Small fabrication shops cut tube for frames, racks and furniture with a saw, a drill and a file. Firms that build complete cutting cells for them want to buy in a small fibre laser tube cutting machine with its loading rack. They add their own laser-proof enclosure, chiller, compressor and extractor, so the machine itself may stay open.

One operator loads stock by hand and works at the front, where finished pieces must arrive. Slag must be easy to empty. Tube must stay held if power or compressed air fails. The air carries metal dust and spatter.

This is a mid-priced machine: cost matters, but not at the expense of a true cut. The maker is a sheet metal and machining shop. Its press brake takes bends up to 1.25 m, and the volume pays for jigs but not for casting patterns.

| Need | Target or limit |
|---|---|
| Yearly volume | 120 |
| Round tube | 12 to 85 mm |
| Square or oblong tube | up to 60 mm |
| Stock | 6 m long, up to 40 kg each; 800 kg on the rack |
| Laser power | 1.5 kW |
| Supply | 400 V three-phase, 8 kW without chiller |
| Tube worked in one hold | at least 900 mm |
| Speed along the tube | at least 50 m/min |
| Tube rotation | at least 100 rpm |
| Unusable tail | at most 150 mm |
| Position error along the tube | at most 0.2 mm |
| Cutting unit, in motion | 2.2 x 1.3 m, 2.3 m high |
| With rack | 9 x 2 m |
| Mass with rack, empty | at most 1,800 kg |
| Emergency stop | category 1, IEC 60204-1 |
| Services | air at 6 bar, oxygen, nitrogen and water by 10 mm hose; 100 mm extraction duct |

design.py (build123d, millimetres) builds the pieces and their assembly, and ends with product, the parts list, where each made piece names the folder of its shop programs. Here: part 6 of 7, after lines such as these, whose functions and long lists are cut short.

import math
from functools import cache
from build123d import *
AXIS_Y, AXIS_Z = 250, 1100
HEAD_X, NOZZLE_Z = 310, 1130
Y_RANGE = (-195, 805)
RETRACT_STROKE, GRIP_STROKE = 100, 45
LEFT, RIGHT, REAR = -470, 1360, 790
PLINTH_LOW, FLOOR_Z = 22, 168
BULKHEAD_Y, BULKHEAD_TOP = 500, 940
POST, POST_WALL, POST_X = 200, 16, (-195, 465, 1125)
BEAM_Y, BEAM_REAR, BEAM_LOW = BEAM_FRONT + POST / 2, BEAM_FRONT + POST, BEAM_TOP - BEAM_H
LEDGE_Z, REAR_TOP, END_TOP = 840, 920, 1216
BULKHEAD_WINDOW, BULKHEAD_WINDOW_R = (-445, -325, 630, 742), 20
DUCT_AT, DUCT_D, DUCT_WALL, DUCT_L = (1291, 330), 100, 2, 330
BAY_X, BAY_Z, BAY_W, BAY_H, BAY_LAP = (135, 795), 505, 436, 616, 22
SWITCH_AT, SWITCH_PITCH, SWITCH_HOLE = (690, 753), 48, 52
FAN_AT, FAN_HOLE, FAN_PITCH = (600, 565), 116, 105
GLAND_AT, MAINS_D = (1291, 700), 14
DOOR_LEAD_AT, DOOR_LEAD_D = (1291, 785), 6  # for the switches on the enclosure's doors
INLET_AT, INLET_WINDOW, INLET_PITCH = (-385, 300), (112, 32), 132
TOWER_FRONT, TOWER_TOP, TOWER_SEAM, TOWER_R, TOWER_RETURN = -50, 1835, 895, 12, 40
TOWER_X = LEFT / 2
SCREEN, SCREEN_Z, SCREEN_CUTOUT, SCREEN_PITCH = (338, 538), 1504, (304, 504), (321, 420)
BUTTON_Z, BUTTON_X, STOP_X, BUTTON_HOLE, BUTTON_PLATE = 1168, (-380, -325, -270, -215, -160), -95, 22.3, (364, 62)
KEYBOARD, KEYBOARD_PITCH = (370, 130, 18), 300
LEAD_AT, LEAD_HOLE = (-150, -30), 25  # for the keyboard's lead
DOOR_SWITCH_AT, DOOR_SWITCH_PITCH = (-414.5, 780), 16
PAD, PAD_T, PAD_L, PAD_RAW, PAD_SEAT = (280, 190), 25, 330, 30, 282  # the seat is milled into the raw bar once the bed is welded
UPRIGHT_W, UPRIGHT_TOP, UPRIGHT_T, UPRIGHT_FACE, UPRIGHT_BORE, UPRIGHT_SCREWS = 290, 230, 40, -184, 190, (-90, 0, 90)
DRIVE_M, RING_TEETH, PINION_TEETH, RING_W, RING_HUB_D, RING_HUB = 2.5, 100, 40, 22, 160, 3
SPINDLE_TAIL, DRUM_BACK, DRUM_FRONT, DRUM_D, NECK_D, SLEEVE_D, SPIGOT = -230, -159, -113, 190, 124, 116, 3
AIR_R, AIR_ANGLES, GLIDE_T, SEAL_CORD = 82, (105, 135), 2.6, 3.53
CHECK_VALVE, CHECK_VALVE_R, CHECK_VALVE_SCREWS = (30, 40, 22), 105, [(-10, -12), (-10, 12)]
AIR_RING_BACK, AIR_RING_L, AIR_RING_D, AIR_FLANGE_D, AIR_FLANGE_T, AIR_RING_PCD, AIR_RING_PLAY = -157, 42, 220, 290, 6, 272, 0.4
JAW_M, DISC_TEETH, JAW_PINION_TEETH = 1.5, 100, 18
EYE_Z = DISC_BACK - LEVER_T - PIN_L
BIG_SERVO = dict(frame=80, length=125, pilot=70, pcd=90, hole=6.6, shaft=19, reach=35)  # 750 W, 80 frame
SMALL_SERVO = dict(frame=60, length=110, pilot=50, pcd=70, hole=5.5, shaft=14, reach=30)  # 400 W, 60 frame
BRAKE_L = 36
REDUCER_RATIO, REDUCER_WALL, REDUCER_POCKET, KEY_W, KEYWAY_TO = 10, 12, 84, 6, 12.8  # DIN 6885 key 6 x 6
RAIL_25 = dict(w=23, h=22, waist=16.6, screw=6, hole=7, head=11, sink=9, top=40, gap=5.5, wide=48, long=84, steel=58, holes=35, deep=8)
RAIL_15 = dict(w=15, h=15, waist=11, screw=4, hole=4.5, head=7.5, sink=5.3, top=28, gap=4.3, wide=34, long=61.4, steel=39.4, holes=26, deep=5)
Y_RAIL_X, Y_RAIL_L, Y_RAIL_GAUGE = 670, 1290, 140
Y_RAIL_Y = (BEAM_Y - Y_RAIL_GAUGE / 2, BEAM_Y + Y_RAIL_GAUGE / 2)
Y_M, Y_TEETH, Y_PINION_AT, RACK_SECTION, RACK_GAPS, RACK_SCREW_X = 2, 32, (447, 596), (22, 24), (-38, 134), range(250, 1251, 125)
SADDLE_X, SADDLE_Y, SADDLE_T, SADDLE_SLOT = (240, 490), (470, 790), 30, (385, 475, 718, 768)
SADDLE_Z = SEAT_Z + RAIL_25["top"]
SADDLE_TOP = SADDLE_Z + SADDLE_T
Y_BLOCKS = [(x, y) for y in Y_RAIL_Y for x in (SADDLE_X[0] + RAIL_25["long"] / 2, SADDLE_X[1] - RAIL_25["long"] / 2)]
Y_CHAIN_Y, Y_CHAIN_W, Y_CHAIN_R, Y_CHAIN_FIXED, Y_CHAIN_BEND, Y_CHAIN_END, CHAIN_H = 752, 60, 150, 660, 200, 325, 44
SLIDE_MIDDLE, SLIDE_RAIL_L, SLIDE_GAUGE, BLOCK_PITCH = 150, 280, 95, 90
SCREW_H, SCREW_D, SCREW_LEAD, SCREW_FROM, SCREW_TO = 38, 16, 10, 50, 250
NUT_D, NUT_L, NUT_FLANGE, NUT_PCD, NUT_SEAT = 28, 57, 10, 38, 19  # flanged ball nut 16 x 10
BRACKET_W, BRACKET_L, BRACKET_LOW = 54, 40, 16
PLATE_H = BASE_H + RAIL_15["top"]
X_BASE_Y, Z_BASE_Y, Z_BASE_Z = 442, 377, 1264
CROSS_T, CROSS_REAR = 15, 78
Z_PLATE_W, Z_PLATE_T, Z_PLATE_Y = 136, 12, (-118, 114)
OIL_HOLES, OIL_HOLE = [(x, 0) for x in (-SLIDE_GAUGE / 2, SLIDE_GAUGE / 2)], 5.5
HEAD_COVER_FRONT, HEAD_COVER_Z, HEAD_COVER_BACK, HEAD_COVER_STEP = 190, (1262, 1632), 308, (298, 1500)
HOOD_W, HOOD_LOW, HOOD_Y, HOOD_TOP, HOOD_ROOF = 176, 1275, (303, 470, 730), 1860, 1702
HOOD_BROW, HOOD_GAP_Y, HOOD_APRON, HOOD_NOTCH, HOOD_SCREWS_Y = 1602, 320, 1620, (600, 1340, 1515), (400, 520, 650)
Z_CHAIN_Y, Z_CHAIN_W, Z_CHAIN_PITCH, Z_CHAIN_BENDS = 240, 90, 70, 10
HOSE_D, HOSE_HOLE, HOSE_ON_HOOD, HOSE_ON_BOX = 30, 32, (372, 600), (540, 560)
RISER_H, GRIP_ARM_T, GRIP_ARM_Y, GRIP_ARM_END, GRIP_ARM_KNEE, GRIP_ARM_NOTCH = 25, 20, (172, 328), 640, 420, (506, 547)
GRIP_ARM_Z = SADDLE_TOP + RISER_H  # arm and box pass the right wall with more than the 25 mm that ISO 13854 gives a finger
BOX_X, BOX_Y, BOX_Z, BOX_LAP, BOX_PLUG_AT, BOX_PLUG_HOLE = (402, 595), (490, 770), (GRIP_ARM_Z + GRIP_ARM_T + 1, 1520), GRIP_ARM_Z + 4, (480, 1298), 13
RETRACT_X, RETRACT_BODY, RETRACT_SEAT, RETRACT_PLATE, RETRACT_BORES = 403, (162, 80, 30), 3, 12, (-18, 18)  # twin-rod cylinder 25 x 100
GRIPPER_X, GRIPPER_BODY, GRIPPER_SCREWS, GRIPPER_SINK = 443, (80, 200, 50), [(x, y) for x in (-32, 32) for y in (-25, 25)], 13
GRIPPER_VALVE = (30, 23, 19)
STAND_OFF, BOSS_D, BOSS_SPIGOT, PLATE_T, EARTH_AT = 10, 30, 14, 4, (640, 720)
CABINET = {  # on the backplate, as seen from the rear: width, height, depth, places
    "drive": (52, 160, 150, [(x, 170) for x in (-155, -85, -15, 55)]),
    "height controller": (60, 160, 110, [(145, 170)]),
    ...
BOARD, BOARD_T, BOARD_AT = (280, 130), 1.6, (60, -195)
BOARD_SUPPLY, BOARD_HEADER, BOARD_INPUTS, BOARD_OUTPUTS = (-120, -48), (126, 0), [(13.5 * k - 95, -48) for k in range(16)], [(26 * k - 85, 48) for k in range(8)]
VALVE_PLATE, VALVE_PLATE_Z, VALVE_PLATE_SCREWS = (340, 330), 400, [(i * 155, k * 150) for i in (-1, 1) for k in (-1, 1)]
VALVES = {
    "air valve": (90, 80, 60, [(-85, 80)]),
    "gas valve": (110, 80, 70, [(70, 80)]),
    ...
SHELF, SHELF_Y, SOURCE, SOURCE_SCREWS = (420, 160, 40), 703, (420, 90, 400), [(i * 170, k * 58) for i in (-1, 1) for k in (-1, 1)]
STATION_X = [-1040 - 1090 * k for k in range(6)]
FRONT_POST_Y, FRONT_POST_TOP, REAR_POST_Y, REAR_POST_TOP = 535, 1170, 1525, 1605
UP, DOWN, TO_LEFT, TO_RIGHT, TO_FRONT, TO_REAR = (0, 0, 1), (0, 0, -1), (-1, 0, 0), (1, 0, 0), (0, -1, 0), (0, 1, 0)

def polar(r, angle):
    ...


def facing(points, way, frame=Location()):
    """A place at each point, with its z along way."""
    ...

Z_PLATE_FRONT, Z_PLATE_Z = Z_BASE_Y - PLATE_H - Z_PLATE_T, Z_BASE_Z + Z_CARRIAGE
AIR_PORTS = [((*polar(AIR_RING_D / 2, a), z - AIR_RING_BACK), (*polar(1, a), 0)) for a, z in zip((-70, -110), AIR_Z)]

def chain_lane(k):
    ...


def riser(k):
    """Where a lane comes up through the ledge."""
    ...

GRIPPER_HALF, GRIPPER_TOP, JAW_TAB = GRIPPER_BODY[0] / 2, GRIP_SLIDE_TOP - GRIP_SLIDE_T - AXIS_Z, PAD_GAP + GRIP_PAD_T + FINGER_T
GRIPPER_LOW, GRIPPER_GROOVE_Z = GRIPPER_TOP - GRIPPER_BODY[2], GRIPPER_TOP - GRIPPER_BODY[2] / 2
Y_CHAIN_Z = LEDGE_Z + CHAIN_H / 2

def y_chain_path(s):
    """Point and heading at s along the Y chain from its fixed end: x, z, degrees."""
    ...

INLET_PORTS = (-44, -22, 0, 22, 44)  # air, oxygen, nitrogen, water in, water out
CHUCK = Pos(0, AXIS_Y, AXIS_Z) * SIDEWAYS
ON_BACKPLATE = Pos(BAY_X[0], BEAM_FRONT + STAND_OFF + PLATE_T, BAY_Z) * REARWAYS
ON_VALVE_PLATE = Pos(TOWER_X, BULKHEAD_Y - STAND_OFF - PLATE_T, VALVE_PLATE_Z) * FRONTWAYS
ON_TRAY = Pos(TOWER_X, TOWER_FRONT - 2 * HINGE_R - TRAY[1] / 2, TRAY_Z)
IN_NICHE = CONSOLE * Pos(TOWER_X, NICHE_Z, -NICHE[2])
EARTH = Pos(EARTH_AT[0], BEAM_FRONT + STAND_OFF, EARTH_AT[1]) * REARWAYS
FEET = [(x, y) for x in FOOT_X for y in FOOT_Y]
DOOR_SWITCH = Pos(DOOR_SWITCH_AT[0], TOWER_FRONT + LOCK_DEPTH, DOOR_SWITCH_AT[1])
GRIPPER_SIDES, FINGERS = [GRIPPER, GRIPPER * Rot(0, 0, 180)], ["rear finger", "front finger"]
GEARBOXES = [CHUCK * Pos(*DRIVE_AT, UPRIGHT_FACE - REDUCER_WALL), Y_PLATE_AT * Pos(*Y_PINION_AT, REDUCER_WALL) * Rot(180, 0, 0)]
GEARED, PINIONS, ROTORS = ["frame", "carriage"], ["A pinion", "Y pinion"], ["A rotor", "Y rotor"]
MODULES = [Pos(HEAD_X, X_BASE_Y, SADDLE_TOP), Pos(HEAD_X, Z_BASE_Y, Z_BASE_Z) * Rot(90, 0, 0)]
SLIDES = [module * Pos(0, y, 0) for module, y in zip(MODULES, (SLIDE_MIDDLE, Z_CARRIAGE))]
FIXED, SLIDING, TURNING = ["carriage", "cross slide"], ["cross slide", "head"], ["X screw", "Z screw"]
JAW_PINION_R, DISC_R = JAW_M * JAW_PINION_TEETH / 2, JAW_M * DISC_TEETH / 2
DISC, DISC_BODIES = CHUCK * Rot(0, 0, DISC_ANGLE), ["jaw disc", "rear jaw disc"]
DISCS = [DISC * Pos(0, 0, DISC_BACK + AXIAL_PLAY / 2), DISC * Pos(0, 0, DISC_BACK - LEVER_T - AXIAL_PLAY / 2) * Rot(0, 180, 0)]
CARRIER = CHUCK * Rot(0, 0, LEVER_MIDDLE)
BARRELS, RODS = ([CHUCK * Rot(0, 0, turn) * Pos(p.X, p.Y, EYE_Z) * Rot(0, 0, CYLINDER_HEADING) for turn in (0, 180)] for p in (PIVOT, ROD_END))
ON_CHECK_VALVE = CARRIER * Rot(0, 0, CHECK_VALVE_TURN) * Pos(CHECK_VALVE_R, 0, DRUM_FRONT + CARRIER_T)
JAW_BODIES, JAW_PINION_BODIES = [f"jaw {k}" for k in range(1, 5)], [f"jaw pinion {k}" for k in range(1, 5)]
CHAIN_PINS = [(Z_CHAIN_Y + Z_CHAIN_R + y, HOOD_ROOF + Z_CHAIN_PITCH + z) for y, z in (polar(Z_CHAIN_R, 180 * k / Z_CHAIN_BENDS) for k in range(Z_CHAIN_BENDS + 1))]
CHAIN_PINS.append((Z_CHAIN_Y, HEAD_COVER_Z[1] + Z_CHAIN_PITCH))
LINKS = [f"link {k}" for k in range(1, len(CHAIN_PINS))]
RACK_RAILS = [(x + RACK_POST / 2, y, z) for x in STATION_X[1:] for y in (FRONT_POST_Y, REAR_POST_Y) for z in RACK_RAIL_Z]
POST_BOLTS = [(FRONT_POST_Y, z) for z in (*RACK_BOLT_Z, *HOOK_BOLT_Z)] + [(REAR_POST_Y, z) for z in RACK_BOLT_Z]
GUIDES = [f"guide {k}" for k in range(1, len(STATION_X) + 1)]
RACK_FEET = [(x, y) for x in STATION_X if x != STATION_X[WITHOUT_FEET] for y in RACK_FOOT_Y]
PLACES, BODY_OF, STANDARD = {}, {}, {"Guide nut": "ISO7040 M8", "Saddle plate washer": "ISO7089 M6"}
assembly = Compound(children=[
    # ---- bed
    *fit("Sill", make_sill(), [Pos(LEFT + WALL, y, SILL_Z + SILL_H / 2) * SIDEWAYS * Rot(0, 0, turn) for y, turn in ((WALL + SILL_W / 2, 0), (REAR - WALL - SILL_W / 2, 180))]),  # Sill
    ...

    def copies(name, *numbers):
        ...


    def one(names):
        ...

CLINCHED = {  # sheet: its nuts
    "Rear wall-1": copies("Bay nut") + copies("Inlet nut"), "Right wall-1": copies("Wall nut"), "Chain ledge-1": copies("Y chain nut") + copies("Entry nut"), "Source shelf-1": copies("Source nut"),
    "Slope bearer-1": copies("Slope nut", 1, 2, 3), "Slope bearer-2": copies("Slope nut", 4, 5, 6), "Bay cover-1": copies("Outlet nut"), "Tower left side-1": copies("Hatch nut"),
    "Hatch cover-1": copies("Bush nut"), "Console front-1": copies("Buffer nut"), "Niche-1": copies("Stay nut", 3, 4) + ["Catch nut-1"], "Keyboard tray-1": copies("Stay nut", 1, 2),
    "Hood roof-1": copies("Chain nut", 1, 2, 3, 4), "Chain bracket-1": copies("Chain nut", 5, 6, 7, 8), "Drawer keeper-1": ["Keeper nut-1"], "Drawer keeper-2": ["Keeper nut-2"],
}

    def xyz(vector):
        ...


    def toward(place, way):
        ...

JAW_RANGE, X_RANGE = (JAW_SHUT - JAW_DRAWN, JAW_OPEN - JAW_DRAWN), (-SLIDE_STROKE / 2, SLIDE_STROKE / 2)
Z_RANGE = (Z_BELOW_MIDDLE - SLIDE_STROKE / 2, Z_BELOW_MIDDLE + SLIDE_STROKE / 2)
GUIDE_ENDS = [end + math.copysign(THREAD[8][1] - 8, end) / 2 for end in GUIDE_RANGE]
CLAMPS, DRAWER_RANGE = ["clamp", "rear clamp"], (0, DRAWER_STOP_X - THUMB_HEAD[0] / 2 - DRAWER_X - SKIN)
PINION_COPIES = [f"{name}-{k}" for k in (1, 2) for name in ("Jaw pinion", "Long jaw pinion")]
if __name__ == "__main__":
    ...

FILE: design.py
    STOPS = [
        *({"joint": "Y", "at": at, "between": ["Saddle-1", f"Y buffer-{k}"]} for k, at in enumerate(Y_RANGE, 1)),
        *({"joint": "drawer", "at": at, "between": one(pair)} for at, pair in zip(DRAWER_RANGE, ("Drawer front, Right wall", "Drawer pan, Drawer stop"))),
        *({"joint": axis, "at": at, "between": [f"Ball nut-{m}", f"Ring buffer-{2 * m - 1 + k}"]} for m, axis, span in ((1, "X", X_RANGE), (2, "Z", Z_RANGE)) for k, at in enumerate(span)),
        *({"joint": "retract", "at": at, "between": ["Retract rods-1", "Retract cylinder-1"]} for at in (0, RETRACT_STROKE)),
        *({"joint": "grip", "at": at, "between": ["Gripper jaw-1", other]} for at, other in ((0, "Gripper-1"), (GRIP_STROKE, "Gripper jaw-2"))),
        *({"joint": "tray", "at": at, "between": ["Keyboard tray-1", other]} for at, other in ((0, "Tray buffer-1"), (90, "Tray catch-1"))),
        *({"joint": name, "at": at, "between": [f"Tube guide-{k}", f"Guide bolt-{2 * k}"]} for k, name in enumerate(GUIDES, 1) for at in GUIDE_ENDS),
    ]
    LOOPS = [
        *({"between": [f"rod {k}", DISC_BODIES[k - 1]], "at": xyz(place.position), "axis": TO_RIGHT} for k, place in enumerate(RODS, 1)),
        {"between": [LINKS[-1], "head"], "at": xyz((HEAD_X, *CHAIN_PINS[-1])), "axis": TO_RIGHT},
    ]
    COUPLES = [
        {"follows": "A pinion", "drive": "A", "ratio": -RING_TEETH / PINION_TEETH, "between": ["Drive pinion-1", "Ring gear-1"]},
        {"follows": "Y pinion", "drive": "Y", "ratio": math.degrees(2 / (Y_M * Y_TEETH)), "between": ["Y pinion-1", "Y rack-1"]},
        *({"follows": rotor, "drive": pinion, "ratio": REDUCER_RATIO, "between": [f"Reducer input-{k}", f"Reducer output-{k}"], "unit": True} for k, (rotor, pinion) in enumerate(zip(ROTORS, PINIONS), 1)),
        *({"follows": screw, "drive": screw[0], "ratio": -360 / SCREW_LEAD, "between": [f"Ball screw-{k}", f"Ball nut-{k}"], "unit": True} for k, screw in enumerate(TURNING, 1)),
        *({"follows": JAW_PINION_BODIES[k], "drive": CLAMPS[k % 2], "ratio": -DISC_TEETH / JAW_PINION_TEETH, "between": [pinion, f"Jaw disc-{k % 2 + 1}"]} for k, pinion in enumerate(PINION_COPIES)),
        *({"follows": f"jaw {k}", "drive": f"jaw pinion {k}", "ratio": math.radians(JAW_PINION_R), "between": [f"Jaw slider-{k}", pinion]} for k, pinion in enumerate(PINION_COPIES, 1)),
        {"follows": FINGERS[1], "drive": "grip", "ratio": 1, "between": ["Gripper jaw-2", "Gripper jaw-1"], "unit": True},
    ]
    DRIVES = [
        {"joint": "A", "by": copies("Large servo", 1) + copies("Large servo shaft", 1), "rated": 54, "peak": 160, "speed": 720},  # 2.39 N m x 25, 90 %
        {"joint": "Y", "by": copies("Large servo", 2) + copies("Large servo shaft", 2), "rated": 670, "peak": 2000, "speed": 1000},  # 2.39 N m x 10 on a 32 mm radius, 90 %
        {"joint": "X", "by": one("X servo, X servo shaft"), "rated": 710, "peak": 2100, "speed": 500},  # 1.27 N m on a 10 mm lead, 90 %
        {"joint": "Z", "by": one("Z servo, Z servo shaft"), "rated": 710, "peak": 2100, "speed": 500, "brake": True},
        *({"joint": name, "by": [f"Chuck cylinder-{k}", f"Chuck cylinder rod-{k}"], "rated": 90, "peak": 105, "speed": 60} for k, name in enumerate(CLAMPS, 1)),  # a 50 mm piston at 6 bar on a 93 mm lever
        {"joint": "retract", "by": one("Retract cylinder, Retract rods"), "rated": 450, "peak": 590, "speed": 300},  # two 25 mm pistons at 6 bar; the pull holds them on their end cap
        {"joint": "grip", "by": one("Gripper, Gripper jaw"), "rated": 600, "peak": 600, "speed": 100},
    ]

    # ============================================================ order of assembly
    def put(names, way=None, travel=60, **more):
        names = one(names) if isinstance(names, str) else names
        return [{"put": names, **({"from": list(way), "travel": travel} if way else {}), **more}]

    def along_axis(name, *numbers, travel=None, back=False):
        """Screws, pins and nuts go in along their own axes, one step for each direction."""
        length = int(STANDARD[name].rpartition("x")[2]) if "x" in STANDARD.get(name, "") else 30
        ways = {}
        for copy in copies(name, *numbers):
            ways.setdefault(tuple(toward(PLACES[name][int(copy.rpartition("-")[2]) - 1], DOWN if back else UP)), []).append(copy)
        return [step for way, names in ways.items() for step in put(names, way, travel or length + 15)]

    def group(name, steps, way=None, travel=60, **more):
        return [{"group": name, "steps": steps}, *put([f"@{name}"], way, travel, **more)]

    def with_nuts(sheet, way=None, travel=60):
        """A sheet gets its clinch nuts on the bench."""
        nuts = [nut.rpartition("-") for nut in CLINCHED[sheet]]
        steps = [step for name in dict.fromkeys(n for n, _, k in nuts) for step in along_axis(name, *(int(k) for n, _, k in nuts if n == name))]
        return group(f"{sheet} with nuts", [*put([sheet]), *steps], way, travel)

    def by_hatch(names, *path):
        return put(names, path=[*path, (LEFT, 0, 0)])

    def half(name, k):
        """The copies that belong to the first or the second of two like modules."""
        count = len(BODY_OF[name]) // 2
        return range(count * (k - 1) + 1, count * k + 1)

    def of(k, names):
        return [f"{name}-{k}" for name in names.split(", ")]

    def reducer(k, pinion):
        out, back = toward(GEARBOXES[k - 1], UP), toward(GEARBOXES[k - 1], DOWN)
        plate = ("Chuck", "Saddle")[k - 1]
        return [
            *put(f"{plate} drive plate", out), *along_axis(f"{plate} plate washer"), *along_axis(f"{plate} plate screw"),
            *put(of(k, "Reducer, Reducer input, Reducer output"), back, 100), *along_axis("Reducer screw", *half("Reducer screw", k)),
            *put(pinion, out), *put(of(k, "End washer"), out), *along_axis("End screw", k),
        ]

    def large_servo(k, travel=60):
        back = toward(GEARBOXES[k - 1], DOWN)
        return [*put(of(k, "Large servo, Large servo shaft"), back, travel), *along_axis("Large servo screw", *half("Large servo screw", k), travel=travel + 90), *along_axis("Hub screw", k, travel=70)]

    def slide_module(k, servo, plate):
        off, ahead, behind = (toward(MODULES[k - 1], way) for way in (UP, TO_REAR, TO_FRONT))
        screws = lambda name, **more: along_axis(name, *half(name, k), **more)
        blocks = copies("Slide block", *half("Slide block", k))
        return [
            *screws("Base dowel"), *put(of(k, "Slide base"), off), *screws("Base screw"),
            *put(copies("Slide rail", *half("Slide rail", k)), off), *screws("Slide rail screw"),
            *put(blocks[1::2], behind, 260), *put(blocks[::2], behind, 170), *put(of(k, "Slide guard"), behind), *screws("Guard screw"),
            *put(copies("Slide sensor", *half("Slide sensor", k)), TO_RIGHT, 20), *screws("Slide sensor screw", travel=16),
            *group(f"screw {k}", [
                *put(of(k, "Ball screw, Ball nut")), *put(of(k, "Nut bracket"), behind, 160), *screws("Nut screw", travel=180),
                *put(copies("Ring buffer", 2 * k - 1), behind), *put(of(k, "Floating support, Floating race"), behind),
                *put(copies("Ring buffer", 2 * k), ahead, 80), *put(of(k, "Fixed support, Fixed race"), ahead, 70), *put(of(k, "Coupling"), ahead),
            ], off, 80),
            *screws("Support screw"), *put(of(k, "Motor plate"), ahead), *screws("Motor plate screw"),
            *put(servo, ahead), *screws("Small servo screw", travel=170), *screws("Coupling screw"),
            *plate, *screws("Block screw"), *screws("Bracket screw"),
        ]

    # The heavy frame is welded first and stress relieved at 600 C. The seats of rails, rack and chuck are then milled in one clamping on the gantry table, before any wall goes on.
    FRAME = [
        *put(copies("Sill")), *put(copies("Cross sill") + copies("End sill"), UP, 120), *put(copies("Foot plate"), DOWN, 20), *put("Floor", UP),
        *put(copies("Post"), UP), *put("Beam", UP), *put("Way plate", UP), *put("Chuck arm", TO_FRONT), *put("Chuck pad", UP),
    ]
    BED = [
        *put("Front skirt, Corner skirt", TO_FRONT), *put("Rear skirt", TO_REAR), *put(copies("Side skirt", 1), TO_LEFT), *put(copies("Side skirt", 2), TO_RIGHT), *put("Tower skirt", TO_FRONT, 80),
        *with_nuts("Source shelf-1", TO_REAR, 200), *put("Way end", UP), *put(copies("Stop block"), TO_REAR), *put("Buffer post", TO_RIGHT), *with_nuts("Chain ledge-1", TO_REAR),
        *put("Bulkhead", TO_FRONT, 440), *put(copies("Plate spacer", *half("Plate spacer", 1)) + ["Earth boss-1"], TO_REAR, 300), *put(copies("Plate spacer", *half("Plate spacer", 2)), TO_FRONT),
        *with_nuts("Rear wall-1", TO_REAR), *put("Fume duct", TO_REAR, DUCT_L),
        *put("Tower right side", TO_RIGHT), *with_nuts("Tower left side-1", TO_LEFT), *put("Front wall", TO_FRONT), *put(copies("Drawer runner"), UP, 900), *with_nuts("Right wall-1", TO_RIGHT),
        *(step for keeper in copies("Drawer keeper") for step in with_nuts(keeper, UP, 700)), *put("Slag deflector", UP, 500), *put(copies("Slope rib"), UP, 300),
        *(step for bearer in copies("Slope bearer") for step in with_nuts(bearer, UP, 300)),
        *group("cabinet front", [*put("Cabinet front"), *put("Door strike", TO_REAR)], TO_FRONT),
        *group("console front", [*with_nuts("Console front-1"), *with_nuts("Niche-1", TO_REAR)], TO_FRONT, 80), *put(copies("Roof bearer"), UP),
        *(step for k in range(1, len(FEET) + 1) for step in group(f"foot {k}", [*put(of(k, "Machine foot")), *put(of(k, "Foot nut"), UP, 90)], DOWN, 90)),
        *put("Bulkhead trim", in_place="wound"), *put("Cable entry", UP, 100), *along_axis("Entry screw", travel=100),
    ]
    CONSOLE_STEPS = [
        *put("Panel PC", TO_FRONT, 80), *by_hatch(copies("Screen screw", 1, 3), (0, 150, 0)), *put(copies("Screen screw", 2, 4), path=[(0, 150, 0), (0, 0, 160)]), *put("Button plate", TO_FRONT),
        *put(copies("Black button") + copies("Red button") + one("Green button, Emergency stop"), TO_FRONT), *by_hatch(copies("Contact block"), (0, 150, 0)), *along_axis("Tray buffer"),
        *along_axis("Tray catch", travel=70), *put("Lead grommet", TO_FRONT, 70), *with_nuts("Keyboard tray-1", TO_FRONT), *put(copies("Hinge pin leaf", 3, 4) + copies("Hinge eye leaf", 3, 4), UP), *put("Keyboard", UP), *along_axis("Keyboard screw"),
        *put(copies("Tray stay"), path=[(0, -4, 4), (0, -260, 0)]), *along_axis("Stay screw", travel=70),
        *put("Pendant, Pendant wheel", TO_FRONT),
    ]

    def jaw_drive(k):
        return group(f"jaw drive {k}", [
            *put(of(k, "Jaw disc")), *put(of(k, "Jaw lever"), toward(DISCS[k - 1], DOWN)), *along_axis("Lever screw", *half("Lever screw", k)), *put(of(k + 2, "Pivot post"), TO_LEFT),
            *put(of(k, "Chuck cylinder, Chuck cylinder rod"), TO_LEFT, 100), *put(of(k + 2, "Pivot washer"), TO_LEFT), *along_axis("Pivot screw", k + 2),
        ], TO_RIGHT, 120)

    CHUCK_STEPS = [
        *put("Chuck upright"), *along_axis("Upright dowel", back=True), *put("Chuck foot", DOWN), *along_axis("Upright screw"), *along_axis("Eye bolt"), *put("Chuck sensor", UP, 20), *along_axis("Chuck sensor screw"),
        *put("Slewing outer ring, Slewing inner ring", TO_RIGHT), *along_axis("Bearing screw"), *reducer(1, "Drive pinion"), *put("Ring gear", TO_RIGHT),
        *group("spindle", [*put("Spindle"), *put(copies("Air seal"), in_place="opened"), *along_axis("Air fitting", 3, 4)], TO_RIGHT, 100),
        *put(copies("Air ring spacer"), TO_RIGHT), *along_axis("Air ring dowel"),
        *group("air ring", [*put("Air ring"), *along_axis("Air fitting", 1, 2)], TO_RIGHT, 180), *along_axis("Air ring screw"),
        *put("Cylinder carrier", TO_RIGHT, 130), *along_axis("Spindle screw", travel=210), *put(copies("Pivot post", 1, 2), TO_RIGHT, 120),
        *put("Check valve", TO_RIGHT, 120), *along_axis("Check valve screw", travel=130),
        *jaw_drive(2), *jaw_drive(1), *put(copies("Pivot washer", 1, 2), TO_RIGHT), *along_axis("Pivot screw", 1, 2, travel=110),
        *put("Chuck body", TO_RIGHT), *along_axis("Body screw"), *along_axis("Face dowel"), *put(copies("Jaw slider"), TO_RIGHT),
        *group("chuck face", [*put("Chuck face"), *put(copies("Pinion pin") + copies("Long pinion pin"), TO_LEFT), *put(PINION_COPIES, TO_LEFT, 80), *put(copies("Pinion washer"), TO_LEFT), *along_axis("Pinion screw")], TO_RIGHT, 100),
        *along_axis("Face screw"),
        *put(copies("Top jaw"), TO_RIGHT), *along_axis("Jaw screw"),
    ]
    RAIL_END_X = Y_RAIL_X - Y_RAIL_L / 2 - RAIL_25["long"] / 2 - 3
    Y_AXIS = [
        *put(copies("Y rail") + ["Y rack-1"], UP), *along_axis("Y rail screw"), *along_axis("Y rack screw"),
        *(step for k in (2, 1) for step in put(copies("Y block", k, k + 2), path=[[RAIL_END_X - Y_BLOCKS[k - 1][0], 0, 0], [0, 0, 120]])),
        *along_axis("Y buffer"),
        *put(copies("Y sensor"), TO_REAR), *along_axis("Y sensor screw"), *put("Y chain, Y chain end", UP, 400), *along_axis("Y chain screw", travel=380),
        *group("saddle", [*put("Saddle"), *reducer(2, "Y pinion"), *large_servo(2), *put("Switch flag", DOWN), *along_axis("Flag screw"),
                          *put("Pinion guard", DOWN), *along_axis("Pinion guard screw")], UP, 150),
        *along_axis("Saddle screw"), *along_axis("Y chain end screw", travel=40),
        *(step for k, side in enumerate(("Left", "Right"), 1) for step in group(f"bellows {k}", [
            *put(f"{side} bellows"), *put(f"{side} end flange", (2 * k - 3, 0, 0)), *put(of(k, "Bellows flange"), (3 - 2 * k, 0, 0)),
        ], UP, 80)),
        *along_axis("Flange screw"), *along_axis("End flange screw"),
    ]
    CARRIAGE = [
        *slide_module(1, "X servo, X servo shaft", group("cross plate", [*put("Cross plate"), *put(copies("Cheek"), UP), *along_axis("Cheek screw")], UP)),
        *slide_module(2, "Z servo, Z servo shaft", put("Z plate", TO_FRONT)),
        *put("Cutting head, Nozzle", TO_FRONT), *along_axis("Head screw", travel=100), *with_nuts("Chain bracket-1", UP, 200), *along_axis("Chain bracket screw", travel=100),
        *group("hood", [*put("Hood left side"), *put("Hood cap, Hood web", TO_RIGHT), *with_nuts("Hood roof-1", TO_RIGHT), *put("Hood right side", TO_RIGHT), *put("Notch trim", in_place="wound"),
                        *along_axis("Gland", 2), *along_axis("Gland nut", 3)], UP, 520),
        *along_axis("Hood screw"), *put("Chain start, Chain end", UP), *along_axis("Chain screw"),
        *(step for link in copies("Chain link") for step in put([link], in_place="opened")),
        *put("Head cover", TO_FRONT, 140), *along_axis("Head cover screw"),  # once fibre and hoses are on the head
        *along_axis("Gripper arm dowel"), *put("Arm riser", UP, 250),
        *group("gripper arm", [
            *put("Gripper arm"), *put(copies("Gripper rail"), DOWN), *along_axis("Gripper rail screw"), *put(copies("Gripper block", 1, 3), TO_LEFT, 80), *put(copies("Gripper block", 2, 4), TO_RIGHT, 180),
            *put(one("Retract cylinder, Retract rods") + copies("Retract switch"), DOWN), *along_axis("Retract screw"), *put("Gripper slide", DOWN), *along_axis("Gripper block screw"), *along_axis("Rod plate screw"),
        ], UP, 300),
        *along_axis("Gripper arm screw"),
        *group("gripper", [
            *put(["Gripper-1", "Gripper valve-1", *copies("Gripper jaw"), *copies("Gripper switch")]), *put(copies("Finger"), TO_LEFT, 80), *along_axis("Finger screw"),
            *put(copies("Finger pad", 1), TO_FRONT, 30), *put(copies("Finger pad", 2), TO_REAR, 30),
        ], DOWN),
        *along_axis("Gripper screw"),
        *group("motor box", [*put("Motor box"), *put("Motor box lid", UP), *put("Box plug", TO_FRONT), *along_axis("Gland", 1), *along_axis("Gland nut", 2)], UP, 320), *along_axis("Box screw"),
    ]
    SWITCHGEAR = copies("Large drive") + copies("Small drive") + one("Height controller, Breaker, Contactor, Safety relay, Power supply, Terminal strip")
    CABINET_STEPS = [
        *group("backplate", [*put("Backplate"), *put(SWITCHGEAR, TO_REAR), *along_axis("Cabinet screw"), *along_axis("Standoff"), *put("Interface board", TO_REAR), *along_axis("Board screw")], TO_REAR, 300),
        *group("valve plate", [*put("Valve plate"), *put(one("Air valves, Gas valves, Air regulator, Oil pump") + copies("Pressure switch"), TO_FRONT), *along_axis("Valve screw")], TO_FRONT, 570),
        *along_axis("Plate screw"), *put("Earth lug", TO_REAR, 300), *along_axis("Earth screw", travel=300),
        *along_axis("Source screw", 1, 3), *put("Laser source", TO_REAR, 200), *along_axis("Source screw", 2, 4),
        *put("Door lead grommet", TO_REAR), *along_axis("Cord grip"), *put(copies("Gland nut", 1), path=[(0, -40, 0), (-400, 0, 0), (0, 100, 0)]), *put(one("Main switch, Main switch knob, Filter fan") + copies("Wall plug"), TO_RIGHT, 80), *along_axis("Wall screw"),
        *put("Inlet block", TO_REAR), *along_axis("Inlet screw"), *put("Source cover", TO_REAR),
        *group("bay cover", [*with_nuts("Bay cover-1"), *put("Outlet filter", TO_REAR), *along_axis("Outlet screw")], TO_REAR), *along_axis("Bay screw"),
        *put("Door switch", path=[(0, 25, 0), (60, 0, 0), (0, -80, 0)]), *along_axis("Door switch screw"),
        *group("door", [*put("Door"), *put("Lock body, Lock handle", TO_FRONT), *along_axis("Lock screw")], TO_FRONT),
        *put(copies("Hinge pin leaf", 1, 2) + copies("Hinge eye leaf", 1, 2), TO_FRONT), *by_hatch("Lock tongue", (0, 90, 0), (0, 0, 500)), *by_hatch("Tongue screw", (0, 90, 0), (0, 0, 500)),
    ]

    def rack_station(k):
        pair, sleeves = (2 * k - 1, 2 * k), copies("Post sleeve")[(k - 1) * len(POST_BOLTS):k * len(POST_BOLTS)]
        under = [n for n, (x, y) in enumerate(RACK_FEET, 1) if x == STATION_X[k - 1]]
        feet = (step for n in under for step in group(f"rack foot {n}", [*put(of(n, "Rack foot base, Rack foot stud")), *put(of(n, "Lower foot nut"), UP, 90)], DOWN, 80))
        return group(f"station {k}", [
            *put(of(k, "Front post, Rear post")), *put(of(k, "Stock bar, Foot bar"), TO_RIGHT), *put(sleeves, TO_RIGHT), *(put(copies("Foot sleeve", *under), DOWN) if under else []), *feet, *(along_axis("Upper foot nut", *under) if under else []),
            *put(of(k, "Hook plate"), TO_LEFT), *along_axis("Hook bolt", *pair), *along_axis("Hook nut", *pair),
            *put(of(k, "Tube guide"), TO_RIGHT), *along_axis("Guide bolt", *pair), *put(copies("Guide washer", *pair), TO_RIGHT), *along_axis("Guide nut", *pair),
        ], UP)

    def rack_rail(k):
        outward = TO_FRONT if RACK_RAILS[k - 1][1] == FRONT_POST_Y else TO_REAR
        return group(f"rail {k}", [*put(of(k, "Rack rail")), *put(of(2 * k - 1, "Rail end"), TO_LEFT), *put(of(2 * k, "Rail end"), TO_RIGHT)], outward, 80)

    ORDER = [
        *FRAME, *BED, *CONSOLE_STEPS,
        *by_hatch("Bezel clamp"), *put("Chuck bezel", TO_RIGHT), *along_axis("Bezel screw"),  # tightened once the chuck is true
        *group("chuck", CHUCK_STEPS, path=[(-80, 0, 0), (0, 0, TOWER_TOP - BEAM_LOW)]), *along_axis("Chuck foot screw"), *along_axis("Chuck foot dowel", back=True), *large_servo(1, 200),
        *put("Tower roof", UP), *along_axis("Roof screw"),
        *group("drawer", [*put("Drawer pan"), *put(copies("Drawer side", 1), TO_FRONT), *put(copies("Drawer side", 2), TO_REAR), *put("Drawer front", TO_RIGHT), *put("Drawer handle", TO_RIGHT),
                          *along_axis("Handle screw")], TO_RIGHT, RIGHT),
        *(step for k, inward in ((1, 60), (2, -60)) for step in put(of(k, "Drawer stop"), path=[(0, 0, -15), (0, inward, 0), (0, 0, 700)])),
        *put("Beam shield", UP, 230), *along_axis("Shield screw"), *group("slope", [*put("Slope"), *put("Slope lip", TO_FRONT)], UP, 30), *along_axis("Slope screw"),
        *Y_AXIS, *CARRIAGE, *CABINET_STEPS,
        *group("hatch", [*with_nuts("Hatch cover-1"), *put("Entry tube", TO_RIGHT), *put("Entry bush", TO_LEFT), *along_axis("Bush screw")], TO_LEFT, 260), *along_axis("Hatch screw"),
        *(step for k in range(1, len(STATION_X) + 1) for step in rack_station(k)),
        *(step for k in range(1, len(RACK_RAILS) + 1) for step in rack_rail(k)),
        *along_axis("Rail bolt"), *along_axis("Rail nut"),
    ]

    # ============================================================ cables and hoses
    def laid(body, radius, *corners):
        """Stations along straight runs with rounded corners."""
        points = [Vector(p) for p in corners]
        points = [p for k, p in enumerate(points) if not k or (p - points[k - 1]).length > 1]
        legs = [b - a for a, b in zip(points, points[1:])]
        stations = [[body, xyz(points[0]), xyz(legs[0].normalized())]]
        for k, (before, after) in enumerate(zip(legs, legs[1:]), 1):
            r = min(radius, 0.49 * before.length * (1 + (k == 1)), 0.49 * after.length * (1 + (k == len(legs) - 1)))
            stations += [[body, xyz(points[k] + leg.normalized() * s * r), xyz(leg.normalized())] for leg, s in ((before, -1), (after, 1))]
        return stations + [[body, xyz(points[-1]), xyz(legs[-1].normalized())]]

    def cable(d, finish, *runs):
        return {"d": d, "finish": finish, "through": [station for run in runs for station in run]}

    def terminal(name, k=0, x=0, y=0):
        """A point on the front of a unit on the backplate."""
        w, h, depth, places = CABINET[name]
        return xyz((ON_BACKPLATE * Pos(places[k][0] + x, places[k][1] + y, depth * (1 if abs(y) <= h / 4 or name in ("drive", "height controller") else 0.7) - 3)).position)

    def board_plug(at):
        return xyz((ON_BACKPLATE * Pos(*BOARD_AT) * Pos(*at, STAND_OFF + 10)).position)

    def valve_port(name, x=0, end=1, k=0):
        w, h, depth, places = VALVES[name]
        return xyz((ON_VALVE_PLATE * Pos(places[k][0] + x, places[k][1] + end * h / 2, 12)).position)

    def valve_plug(name, k=0):
        """The socket on the front of a unit on the valve plate."""
        w, h, depth, places = VALVES[name]
        return xyz((ON_VALVE_PLATE * Pos(*places[k], depth - 1)).position)

    def socket(name, k, size, encoder, brake=0):
        return xyz((PLACES[name][k] * Pos(size["frame"] / 2 + 12, 0, (13 if encoder else 45) - size["length"] - brake)).position)

    def patch(d, finish, a, b, y):
        """A lead between two terminals in the rear bay."""
        return cable(d, finish, laid("frame", 3 * d, a, (a[0], y, a[2]), (b[0], y, b[2]), b))

    def window_lane(k):
        return BULKHEAD_WINDOW[0] + 18 + 14 * (k % 7), BULKHEAD_WINDOW[2] + 23 + 22 * (k // 7)

    def to_tower(k, start, y):
        """Corners from a terminal in the rear bay through the bulkhead's window as far as y."""
        (x, z), corridor = window_lane(k), BEAM_REAR + 14 + 9 * (k % 7)
        return [start, (start[0], corridor, start[2]), (POST_X[0] + 60, corridor, z), (x, corridor, z), (x, y, z)]

    def y_chain(k):
        y, out = chain_lane(k)
        straight, bend = Y_CHAIN_FIXED - Y_CHAIN_BEND, math.pi * Y_CHAIN_R
        stations = []
        for share in (-straight / bend, 0, 0.25, 0.5, 0.75, 1):
            x, z, heading = y_chain_path(straight + share * bend)
            (dx, dz), (ox, oz) = polar(1, heading), polar(out, heading + 90)
            stations.append(["frame" if share <= 0.5 else "carriage", xyz((x + ox, y, z + oz)), xyz((dx, 0, dz))])
        return stations + [["carriage", [Y_CHAIN_END - 18, y, Y_CHAIN_Z + 2 * Y_CHAIN_R + out], TO_RIGHT]]

    def to_chain_end(k, lead):
        """From lead, a list of corners in the cabinet, up through the cable entry and the Y chain."""
        y, out = chain_lane(k)
        under, over = LEDGE_Z - 50 - 4 * (k % 6) + out, Y_CHAIN_Z + 26 - out
        return laid("frame", 30, *lead, (lead[-1][0], y, under), (*riser(k), under), (*riser(k), over), (riser(k)[0] - 35, y, over)) + y_chain(k)

    def to_carriage(k, lead, z, *corners):
        """On through the saddle's slot to z, then along corners on the carriage."""
        y, out = chain_lane(k)
        slot, top = (SADDLE_SLOT[0] + 30 + out, y - 9), Y_CHAIN_Z + 2 * Y_CHAIN_R + out
        return to_chain_end(k, lead) + laid("carriage", 28, (Y_CHAIN_END + 20, y, top), (*slot, top), (*slot, z), *corners)

    def from_bay(k, start):
        return [start, (start[0], chain_lane(k)[0], start[2])]

    def from_tower(k, lane, *start):
        (x, z), under_arm = window_lane(lane), BEAM_LOW - POST - 35
        return [*start, (*start[-1][:2], under_arm), (x, BULKHEAD_Y - 70, under_arm), (x, BULKHEAD_Y - 70, z), (x, chain_lane(k)[0], z), (0, chain_lane(k)[0], z)]

    def z_chain(dx):
        """Up through the hood's roof, over the large chain and down into the head cover."""
        x = HEAD_X + dx
        links = [[link, xyz((x, (a[0] + b[0]) / 2, (a[1] + b[1]) / 2)), xyz(Vector(0, b[0] - a[0], b[1] - a[1]).normalized())] for link, a, b in zip(LINKS, CHAIN_PINS, CHAIN_PINS[1:])]
        return [["cross slide", xyz((x, CHAIN_PINS[0][0], HOOD_ROOF - 30)), UP], *links, ["head", [x, Z_CHAIN_Y, HEAD_COVER_Z[1] - 5], DOWN]]

    def to_head(k, lead, dx, port):
        notch = HOOD_NOTCH[1] + 30 + dx / 2
        inside = [["cross slide", xyz((HEAD_X + 60, CHAIN_PINS[0][0] - 15, notch + 25)), xyz(Vector(-1, 0, 1).normalized())]]
        return to_carriage(k, lead, SADDLE_TOP + 90) + inside + z_chain(dx) + [["head", [HEAD_X + port[0], AXIS_Y + port[1], NOZZLE_Z + 398], DOWN]]

    HOSE_TOP = 1890

    def hose(dy, low=8):
        """The corrugated hose from the motor box to the hood, or a lead dy off its middle."""
        (x0, y0), (x1, y1), r = HOSE_ON_BOX, HOSE_ON_HOOD, (HOSE_ON_BOX[0] - HOSE_ON_HOOD[0]) / 2
        return [
            ["carriage", [x0, y0 + dy, BOX_Z[1] + low], UP], ["carriage", [x0, y0 + dy, BOX_Z[1] + 60], UP], ["carriage", [x0, y0 + dy + 10, HOSE_TOP - r], UP],
            ["cross slide", [x1 + r, (y0 + y1) / 2 + dy + 5, HOSE_TOP], TO_LEFT], ["cross slide", [x1, y1 + dy, HOSE_TOP - r], DOWN], ["cross slide", [x1, y1 + dy, HOOD_ROOF + low], DOWN],
        ]

    def to_hood(k, lead, dy, *corners):
        (x0, y0), (x1, y1), z = HOSE_ON_BOX, HOSE_ON_HOOD, SADDLE_TOP + 80 + dy
        below = to_carriage(k, lead, z, (x0, y0 + 120, z), (x0, y0 + dy, z), (x0, y0 + dy, z + 50))
        return below + hose(dy, -20) + laid("cross slide", 24, (x1, y1 + dy, HOOD_ROOF - 25), (x1, y1 + dy, HOOD_ROOF - 60 + dy), *corners)

    POWER, SIGNAL, MAINS, AIR, GAS, WATER, OIL = "orange rubber", "green rubber", "black rubber", "blue plastic", "red plastic", "white plastic", "yellow plastic"
    SERVO_LEADS = ((8, POWER, False), (6, SIGNAL, True))
    SWITCH_BACK, SOURCE_TOP = (RIGHT - 60, *SWITCH_AT), FLOOR_Z + SHELF[2] + SOURCE[2] + 16
    DOOR_INPUT = terminal("safety relay", 0, -8, -38)
    LANE_X, BEHIND_CONSOLE = BOX_X[0] - 9, TOWER_FRONT + 70  # the latter is clear of the turning chuck
    CHUCK_PORTS = [CHUCK * Pos(0, 0, AIR_RING_BACK) * facing([point], way)[0] for point, way in AIR_PORTS]

    def drive_port(k, encoder):
        return terminal("drive", k, -12 if encoder else 12, -55)

    def inlet(k):
        return INLET_AT[0] - INLET_PORTS[k], REAR - 22, INLET_AT[1]

    def servo_leads(d, finish, encoder):
        a, y = (socket("Large servo", k, BIG_SERVO, encoder) for k in (0, 1))
        x, z = socket("X servo", 0, SMALL_SERVO, encoder), socket("Z servo", 0, SMALL_SERVO, encoder, BRAKE_L)
        lane, n = window_lane(encoder), int(encoder)
        return [
            cable(d, finish, laid("frame", 30, *to_tower(n, drive_port(0, encoder), 440), (lane[0], 440, a[2] - 80), (a[0], 440, a[2]), a)),
            cable(d, finish, to_carriage(n + 3, from_bay(n + 3, drive_port(1, encoder)), y[2], (y[0] + 60, y[1] + 90, y[2]), (y[0] + 60, y[1], y[2]), y)),
            cable(d, finish, to_carriage(n + 1, from_bay(n + 1, drive_port(2, encoder)), x[2] + 9 * n, (LANE_X - 6, BOX_Y[1] - 25, x[2] + 9 * n), (LANE_X - 6 + 9 * n, x[1], x[2]), x)),
            cable(d, finish, to_hood(n + 12, from_bay(n + 12, drive_port(3, encoder)), 8 * n - 7, (z[0] + 32, HOOD_Y[1] - 50 - 20 * n, HOOD_ROOF - 67 + 8 * n),
                                     (z[0] + 32, HOOD_Y[1] - 50 - 20 * n, z[2]), (z[0] + 32, z[1], z[2]), z)),
        ]

    def supply_hose(k, finish, end, over=60):
        x, z = window_lane(9 + k)
        return cable(10, finish, laid("frame", 30, inlet(k), (inlet(k)[0], BEAM_Y, INLET_AT[1]), (x, BEAM_Y, z), (x, BULKHEAD_Y - 110, z), (x, BULKHEAD_Y - 110, end[2] + over), (end[0], BULKHEAD_Y - 110, end[2] + over), (end[0], end[1], end[2] + over), end))

    def water_hose(k):
        port, y = (BAY_X[1] - 170 + 30 * k, SHELF_Y, SOURCE_TOP), BEAM_REAR + 60 + 10 * k
        start = inlet(3 + k)
        return cable(10, WATER, laid("frame", 30, start, (start[0], BEAM_REAR + 20, start[2]), (start[0], BEAM_REAR + 20, FLOOR_Z + 20), (0, y, FLOOR_Z + 20), (POST_X[1], y, FLOOR_Z + 20),
                                    (POST_X[1], y, port[2] + 60), (port[0], SHELF_Y, port[2] + 60), port))

    def chuck_hose(k):
        start, end, ahead = valve_port("air valve", -38 + 14 * k), CHUCK_PORTS[k] * Pos(0, 0, 19), CHUCK_PORTS[k] * Pos(0, 0, 50)
        x, y, low = ahead.position.X, AXIS_Y + PAD[0] / 2 + 30, ahead.position.Z - 25
        return cable(6, AIR, laid("frame", 20, start, (start[0], start[1], start[2] + 60), (start[0], y, start[2] + 60), (start[0], y, low), (x, y, low), (x, ahead.position.Y + 50, low), ahead.position, end.position))

    def on(frame, *points):
        return [(frame * Pos(*p)).position for p in points]

    def valve_hose(k):
        """From a port in the drum into the check valve."""
        port = CHUCK * Pos(*polar(AIR_R, AIR_ANGLES[k]), DRUM_FRONT)
        return cable(6, AIR, laid("chuck", 18, *on(port, (0, 0, 19), (0, 0, 44)), *on(ON_CHECK_VALVE, (7, 24 * k - 12, 32), (7, 24 * k - 12, CHECK_VALVE[2] - 2))))

    def cylinder_hose(k):
        """From the check valve to both ends of both cylinders."""
        far, end = divmod(k, 2)
        x, side, y = 110 - 75 * end, 1 - 2 * far, (5 + 9 * end) * (1 - 2 * far)
        around = on(CARRIER, (150 + 8 * end, 60, EYE_Z - 12)) if far else []
        return cable(6, AIR, laid("chuck", 18, *on(ON_CHECK_VALVE, (13, y, 12), (42 - 8 * end * side, y, 12)), *around, *on(BARRELS[1 - far], (x, 56 * side, -10), (x, 31 * side, -10))))

    def gripper_loop(z, k, *corners, end=0):
        """Along corners to the arm's underside, then round a loop that leaves the gripper its stroke."""
        y, x, under = GRIP_ARM_Y[1] + 7 + 7 * k, GRIPPER_X + GRIPPER_HALF, GRIP_ARM_Z - 8
        loop = [["carriage", [GRIP_ARM_END + 35, y, (under + z) / 2], DOWN], *(["gripper", [x + dx, y, z], TO_LEFT] for dx in (40, end))]
        return laid("carriage", 20, *corners, (corners[-1][0], y, under), (GRIP_ARM_END, y, under)) + loop

    def gripper_hose(k):
        """Two hoses for the retract cylinder, and two for the gripper."""
        z, x = SADDLE_TOP + 8 + 8 * k, LANE_X - 7
        way = to_carriage(14 + k, from_tower(14 + k, (7, 8, 14, 15)[k], valve_port("air valve", 14 * k - 8)), z, (LANE_X, SADDLE_SLOT[2] - 30, z), (LANE_X, X_BASE_Y - 15, z))
        if k < 2:
            y = AXIS_Y - RETRACT_BORES[k]
            return cable(6, AIR, way, laid("carriage", 18, (x, GRIP_ARM_KNEE - 40, z), (x, y, z), (RETRACT_X + 2, y, z)))
        return cable(6, AIR, way, gripper_loop(AXIS_Z + GRIPPER_LOW + 10, k - 2, (LANE_X, GRIP_ARM_KNEE - 40, GRIP_ARM_Z - 8), end=GRIPPER_VALVE[0]))

    def reed_leads():
        """On from the X switches' cable to the four reed switches."""
        start = tail("Slide sensor", 0)
        out = [start, (start[0], start[1], SADDLE_TOP + 14), (LANE_X + 4, start[1] - 14, SADDLE_TOP + 14), (LANE_X + 4, GRIP_ARM_KNEE - 40, GRIP_ARM_Z - 8)]
        (near, far), (shut, opened) = ([xyz(p.position) for p in PLACES[name]] for name in ("Retract switch", "Gripper switch"))
        return [
            cable(3, "grey rubber", laid("carriage", 10, *out, (LANE_X, near[1], near[2]), near)),
            cable(3, "grey rubber", laid("carriage", 0, near, far)),
            cable(3, "grey rubber", gripper_loop(opened[2], 0.5, *out)),
            cable(3, "grey rubber", laid("gripper", 0, opened, shut)),
        ]

    def oil_lines():
        """From the pump to the ring gear, and through the Y chain to a metering tee at each block, ball nut and the Y pinion."""
        (y, out), x, z = chain_lane(5), SADDLE_SLOT[0] + 5, SADDLE_Z - 8
        top, pump = Y_CHAIN_Z + 2 * Y_CHAIN_R + out, [(TOWER_X + dx, 455, VALVE_PLATE_Z - 40) for dx in (118, 150)]
        under_saddle = laid("carriage", 15, (Y_CHAIN_END + 20, y, top), (x, y, top), (x, y - 30, z), (x, Y_RAIL_Y[0], z))
        ends = SADDLE_X[0] + RAIL_25["long"] - 1, SADDLE_X[1] - RAIL_25["long"] + 1
        gear_x, gear_y, side = UPRIGHT_FACE + RING_HUB + RING_W / 2, AXIS_Y + DRIVE_M * (RING_TEETH / 2 + 1), BULKHEAD_Y - 18
        lines = [
            to_chain_end(5, from_tower(5, 16, *pump)) + under_saddle,
            *(laid("carriage", 0, *((end, rail, z) for end in ends)) for rail in Y_RAIL_Y),
            laid("carriage", 10, (x, Y_PINION_AT[1], z), (x + 8, Y_PINION_AT[1], z - 12), (Y_PINION_AT[0] - Y_M * (Y_TEETH / 2 + 1) - 1, Y_PINION_AT[1], z - 12)),
            laid("frame", 20, *pump, (pump[1][0] + 15, side, BEAM_LOW - POST), (pump[1][0] + 15, side, BEAM_LOW + 50), (gear_x, side, BEAM_LOW + 100), (gear_x, side, AXIS_Z + 30), (gear_x, gear_y - 2, AXIS_Z + 30)),
        ]
        feed = laid("carriage", 15, (x, y - 30, z), (x + 6, y - 20, z + 15), (x + 6, y - 20, HOOD_NOTCH[1] + 15))
        for k, (body, slide, t) in enumerate(zip(SLIDING, SLIDES, (CROSS_T, Z_PLATE_T))):
            reach, level = (BLOCK_PITCH - RAIL_15["long"]) / 2 + 1, PLATE_H - 7
            for hole, _ in OIL_HOLES:
                down = on(slide, (hole, 0, PLATE_H + t + 15), (hole, 0, level))
                if k:
                    way = z_chain(32) + laid(body, 12, (HEAD_X + 32, Z_CHAIN_Y, HEAD_COVER_Z[1] - 30), (HEAD_X + 32, AXIS_Y + 30, HEAD_COVER_Z[1] - 60), (HEAD_X + hole, AXIS_Y + 30, HEAD_COVER_Z[1] - 90), (*xyz(down[0])[:2], Z_PLATE_Z + 40), *down)
                else:
                    way = laid(body, 12, (HEAD_X + 60, HOOD_NOTCH[0] + 75, HOOD_NOTCH[1] + 25), (HEAD_X + hole, HOOD_NOTCH[0] + 30, HOOD_NOTCH[1] + 10), *down)
                if hole > 0:
                    way = feed + [["cross slide", [HEAD_X + 70, HOOD_NOTCH[0] + 85, HOOD_NOTCH[1] + 40], TO_LEFT]] + way
                else:
                    way = way[len(z_chain(32)) * k:]
                lines += [way, laid(body, 0, *on(slide, (hole, -reach, level), (hole, reach, level)))]
            lines.append(laid(body, 8, *on(slide, (OIL_HOLES[1][0], 0, level), (BRACKET_W / 2 + 2, 0, level), (BRACKET_W / 2 + 2, NUT_SEAT + 5, level), (0, NUT_SEAT + 5, level), (0, NUT_SEAT + 5, SCREW_H + 19))))
        return [cable(4, OIL, line) for line in lines]

    def pressure_switch(k, line):
        """A tube from the line that it watches, and its lead on to the next switch."""
        port, plug, y = valve_port("pressure switch", 10, 1, k), valve_plug("pressure switch", k), BULKHEAD_Y - 90 - 5 * k
        tube = cable(4, AIR if k < 3 else GAS, laid("frame", 12, line, (*line[:2], line[2] - 12), (line[0], y, line[2] - 12), (port[0], y, port[2] + 12), (*port[:2], port[2] + 12), port))
        return [tube, patch(4, "grey rubber", plug, valve_plug("pressure switch", k - 1), plug[1] - 50)] if k else [tube]

    def to_console(k, start, end):
        x, z = window_lane(k)
        side = LEFT + 12 + 9 * (k - 2)
        return laid("frame", 30, *to_tower(k, start, 420), (side, 330, z), (side, BEHIND_CONSOLE, z), (side, BEHIND_CONSOLE, end[2]), (end[0], BEHIND_CONSOLE, end[2]), end)

    def tail(name, k):
        return xyz((PLACES[name][k] * Pos(0, 0, 4)).position)

    # Supply rails
    #   400 V three-phase, 25 A: cord grip, main switch, terminal strip. The earth core is never switched; from the strip it goes to its own boss on the bed.
    #   230 V, one phase each: breaker C25 to the laser source (22 A); C16 through the contactor to the four drives; C6 to the power supply (2 A).
    #   24 V, 10 A from the power supply: panel PC, height controller, safety relay, Z brake, fan, oil pump; through the safety relay, the interface board.
    # Motors and encoders, each by one orange and one green cable
    #   A: large drive 1 (16 A peak), through the bulkhead.  Y: large drive 2, through the Y chain.  X: small drive 1 (10 A peak), through the Y chain.
    #   Z and its brake (24 V, 0.3 A, from the power supply over the brake contact of small drive 2): through the Y chain and the corrugated hose.
    # Laser: a screened cable from the height controller's terminal to the source's control socket: enable, gate (24 V PWM), power (0 to 10 V), ready and alarm.
    # Also on that terminal: the nozzle's sensor, the focus motor, the five buttons, and the set point (0 to 10 V) and supply of the oxygen's proportional valve.
    # Inputs of the interface board: chuck index, three Y switches, two each of X and Z; gripper out and back, fingers open and shut; pressure of air, chuck shut, chuck open and gas.
    #   Z goes down, A turns and the beam fires only with the gripper back and the chuck shut; Y pulls only with the fingers shut and the chuck open.
    # Outputs of the interface board (24 V, 0.5 A): chuck shut and open, gripper out and back, fingers shut and open, oxygen, nitrogen.
    # The emergency stop, the door switch and the switches on the enclosure's doors open both channels of the safety relay: stop category 1 of IEC 60204-1. The laser's interlock and the valves drop at once, and the drives brake.
    #   After 0.3 s the contactor and the safe torque off of each drive drop, and Z's brake shuts. Without current no cylinder moves: the fingers' valve keeps its side, the retract valve blocks both ports. Without air, the check valve on the gripper keeps the fingers shut.
    # Air, 6 bar: the chuck's valve fills the cylinders, then vents the air ring, so that the seals turn without pressure. The check valve keeps the tube clamped, without power too.
    #   At every pierce, while A stands, the valve tops the cylinders up and the pressure switch confirms it. The check valve's manual release vents them for service.
    # The wires to a group of valves, switches or buttons are drawn as one cable
    CABLES = [
        cable(HOSE_D, "black rubber", hose(0)),
        cable(MAINS_D, MAINS, laid("frame", 42, (GLAND_AT[0], REAR + 60, GLAND_AT[1]), (GLAND_AT[0], SWITCH_AT[0] + 45, GLAND_AT[1]), (RIGHT - 115, SWITCH_AT[0], SWITCH_AT[1] - 12), SWITCH_BACK)),
        cable(MAINS_D, MAINS, laid("frame", 42, SWITCH_BACK, (RIGHT - 110, SWITCH_AT[0], SWITCH_AT[1] + 12), (POST_X[2] + 90, BEAM_REAR + 12, SWITCH_AT[1] + 12), (POST_X[1] - 130, BEAM_REAR + 12, SWITCH_AT[1] + 12),
                              (POST_X[1] - 130, BEAM_REAR - 20, BAY_Z - 171), terminal("terminal strip", 0, -38, 19))),
        patch(10, MAINS, terminal("terminal strip", 0, 0, 19), terminal("breaker", 0, -9, 32), 625),
        cable(12, MAINS, laid("frame", 36, terminal("breaker", 0, -27, -32), (POST_X[1] - 150, BEAM_REAR + 30, BAY_Z - 52), (POST_X[1], BEAM_REAR + 30, BAY_Z - 52), (POST_X[1], BEAM_REAR + 30, SOURCE_TOP + 110),
                              (BAY_X[1] + 120, SHELF_Y - 20, SOURCE_TOP + 110), (BAY_X[1] + 120, SHELF_Y, SOURCE_TOP))),
        cable(6, "yellow rubber", laid("frame", 20, terminal("terminal strip", 0, -38, -19), (POST_X[1] - 160, BEAM_REAR + 15, BAY_Z - 209), (POST_X[1], BEAM_REAR + 15, SOURCE_TOP + 30),
                                       (EARTH_AT[0], BEAM_REAR + 15, SOURCE_TOP + 30), *on(EARTH, (0, -60, 3.5), (0, -20, 3.5)))),  # earth
        patch(8, MAINS, terminal("breaker", 0, 9, -32), terminal("contactor", 0, -6, -30), 645),
        patch(6, MAINS, terminal("breaker", 0, 27, -32), terminal("power supply", 0, -5, -47), 665),
        *(patch(8, MAINS, terminal("contactor", 0, 11 * k - 17, 30), terminal("drive", k, 12, 15), BEAM_REAR - 4) for k in range(4)),
        patch(5, "blue rubber", terminal("contactor", 0, 17, -30), terminal("safety relay", 0, -8, -38), 650),
        *(patch(5, "blue rubber", terminal("power supply", 0, 10 * k - 15, 47), end, 655 + 6 * k) for k, end in enumerate((terminal("safety relay", 0, 0, 38), terminal("height controller", 0, 12, -40)))),
        patch(5, "blue rubber", terminal("safety relay", 0, 0, -38), board_plug(BOARD_SUPPLY), 667),
        *(patch(4, "grey rubber", terminal("safety relay", 0, -8, 38), terminal("drive", k, 12, -25), BEAM_REAR + 4 + 5 * k) for k in range(4)),  # safe torque off
        patch(4, "blue rubber", terminal("power supply", 0, -5, 47), terminal("drive", 3, 12, -40), BEAM_REAR - 10),  # for Z's brake
        cable(8, SIGNAL, laid("frame", 24, terminal("height controller", 0, 12, 20), (terminal("height controller", 0, 12)[0], BEAM_REAR + 60, SOURCE_TOP + 90), (BAY_X[1] - 50, BEAM_REAR + 60, SOURCE_TOP + 90),
                              (BAY_X[1] - 50, SHELF_Y, SOURCE_TOP + 60), (BAY_X[1] - 50, SHELF_Y, SOURCE_TOP))),  # the laser's control
        *(patch(6, SIGNAL, terminal("drive", k, -12, 15), terminal("drive", k + 1, -12, -20), BEAM_REAR - 15) for k in range(3)),
        patch(6, SIGNAL, terminal("drive", 3, -12, 15), terminal("height controller", 0, -12, 15), BEAM_REAR - 15),
        patch(8, "grey rubber", terminal("height controller", 0, 12, 0), board_plug(BOARD_HEADER), 680),
        cable(6, "grey rubber", laid("frame", 24, terminal("safety relay", 0, 8, 38), (BAY_X[0], BEAM_REAR + 25, SOURCE_TOP - 60), (POST_X[1] - 50, BEAM_REAR + 45, SOURCE_TOP + 80),
                                     (BAY_X[1] - 90, BEAM_REAR + 15, SOURCE_TOP + 80), (BAY_X[1] - 90, SHELF_Y, SOURCE_TOP))),
        cable(5, "blue rubber", laid("frame", 20, terminal("power supply", 0, 15, -47), (BAY_X[0] - 60, REAR - 10, BAY_Z - 67), (RIGHT - 100, REAR - 10, BAY_Z - 67), (RIGHT - 100, *FAN_AT), (RIGHT - 45, *FAN_AT))),
        *(lead for kind in SERVO_LEADS for lead in servo_leads(*kind)),
        cable(6, "blue rubber", to_console(2, terminal("power supply", 0, 15, 47), (TOWER_X - 100, TOWER_FRONT + 50, SCREEN_Z - 150))),
        cable(6, SIGNAL, to_console(3, terminal("height controller", 0, -12, -20), (TOWER_X - 60, TOWER_FRONT + 50, SCREEN_Z - 180))),
        cable(8, "grey rubber", to_console(4, terminal("safety relay", 0, 8, -38), (STOP_X, TOWER_FRONT + 50, BUTTON_Z))),
        *(patch(4, "grey rubber", (a + 8, TOWER_FRONT + 48, BUTTON_Z + 12), (b - 8, TOWER_FRONT + 48, BUTTON_Z + 12), TOWER_FRONT + 64) for a, b in zip(BUTTON_X, BUTTON_X[1:])),
        cable(6, "grey rubber", to_console(17, terminal("height controller", 0, 12, -20), (BUTTON_X[0], TOWER_FRONT + 48, BUTTON_Z - 8))),  # the five buttons
        cable(5, "grey rubber", laid("frame", 20, *to_tower(21, terminal("safety relay", 0, -8, -38), 380), (window_lane(21)[0], 40, DOOR_SWITCH_AT[1]), *on(DOOR_SWITCH, (12, 45, 0), (12, 11, 0)))),  # the door
        cable(DOOR_LEAD_D, "grey rubber", laid("frame", 20, *((DOOR_LEAD_AT[0], y, DOOR_LEAD_AT[1]) for y in (REAR + 60, BEAM_REAR + 20)), (DOOR_INPUT[0], BEAM_REAR + 20, DOOR_LEAD_AT[1]),
                                               (DOOR_INPUT[0], BEAM_REAR + 20, DOOR_INPUT[2]), DOOR_INPUT)),  # the enclosure's doors
        cable(4, "grey rubber", laid("tray", 0, *on(ON_TRAY, *((LEAD_AT[0], KEYBOARD[1] / 2 + y, 7) for y in (-2, 10)))),
              laid("frame", 12, *on(IN_NICHE, (*LEAD_AT, 14), (*LEAD_AT, -14)), (TOWER_X + LEAD_AT[0] + 25, TOWER_FRONT + 72, SCREEN_Z - 200), (TOWER_X + LEAD_AT[0] + 25, TOWER_FRONT + 48, SCREEN_Z - 200))),
        cable(8, "grey rubber", laid("frame", 24, *to_tower(5, board_plug(BOARD_OUTPUTS[3]), 440), (valve_port("gas valve")[0], 440, VALVE_PLATE_Z + 160), (valve_port("gas valve")[0], 440, VALVE_PLATE_Z + 112))),
        cable(5, SIGNAL, laid("frame", 15, *to_tower(18, terminal("height controller", 0, 12, -55), 370), (window_lane(18)[0], 370, VALVE_PLATE_Z + 80), *on(Pos(*valve_plug("gas valve")), (36, -47, 0), (36, 0, 0)))),  # the oxygen's set point
        cable(6, "grey rubber", laid("frame", 18, *to_tower(22, board_plug(BOARD_INPUTS[12]), 360), (window_lane(22)[0], 360, valve_plug("pressure switch")[2]), *on(Pos(*valve_plug("pressure switch")), (0, -50, 0), (0, 0, 0)))),
        *(lead for k, line in enumerate((valve_port("air valve", -38, -1), valve_port("air valve", 25, -1), valve_port("air valve", -24, -1), valve_port("gas valve", -36, -1))) for lead in pressure_switch(k, line)),
        cable(5, "grey rubber", laid("frame", 15, (TOWER_X + 20, 440, VALVE_PLATE_Z + 80), (TOWER_X - 48, 440, VALVE_PLATE_Z + 80))),  # on to the air valves
        cable(5, "grey rubber", laid("frame", 15, *to_tower(12, terminal("power supply", 0, 5, 47), 410), (window_lane(12)[0], 410, VALVE_PLATE_Z + 150), (TOWER_X + 160, 410, VALVE_PLATE_Z + 150),
                                     (TOWER_X + 160, 410, VALVE_PLATE_Z - 30), (TOWER_X + 119.5, 410, VALVE_PLATE_Z - 30))),  # to the oil pump
        cable(4, "grey rubber", laid("frame", 20, *to_tower(6, board_plug(BOARD_INPUTS[0]), 460), (window_lane(6)[0], AXIS_Y + 170, BEAM_LOW + 60), (UPRIGHT_FACE + 15, AXIS_Y + 170, BEAM_LOW + 60), (UPRIGHT_FACE + 15, AXIS_Y, BEAM_LOW + 60),
                                     tail("Chuck sensor", 0))),
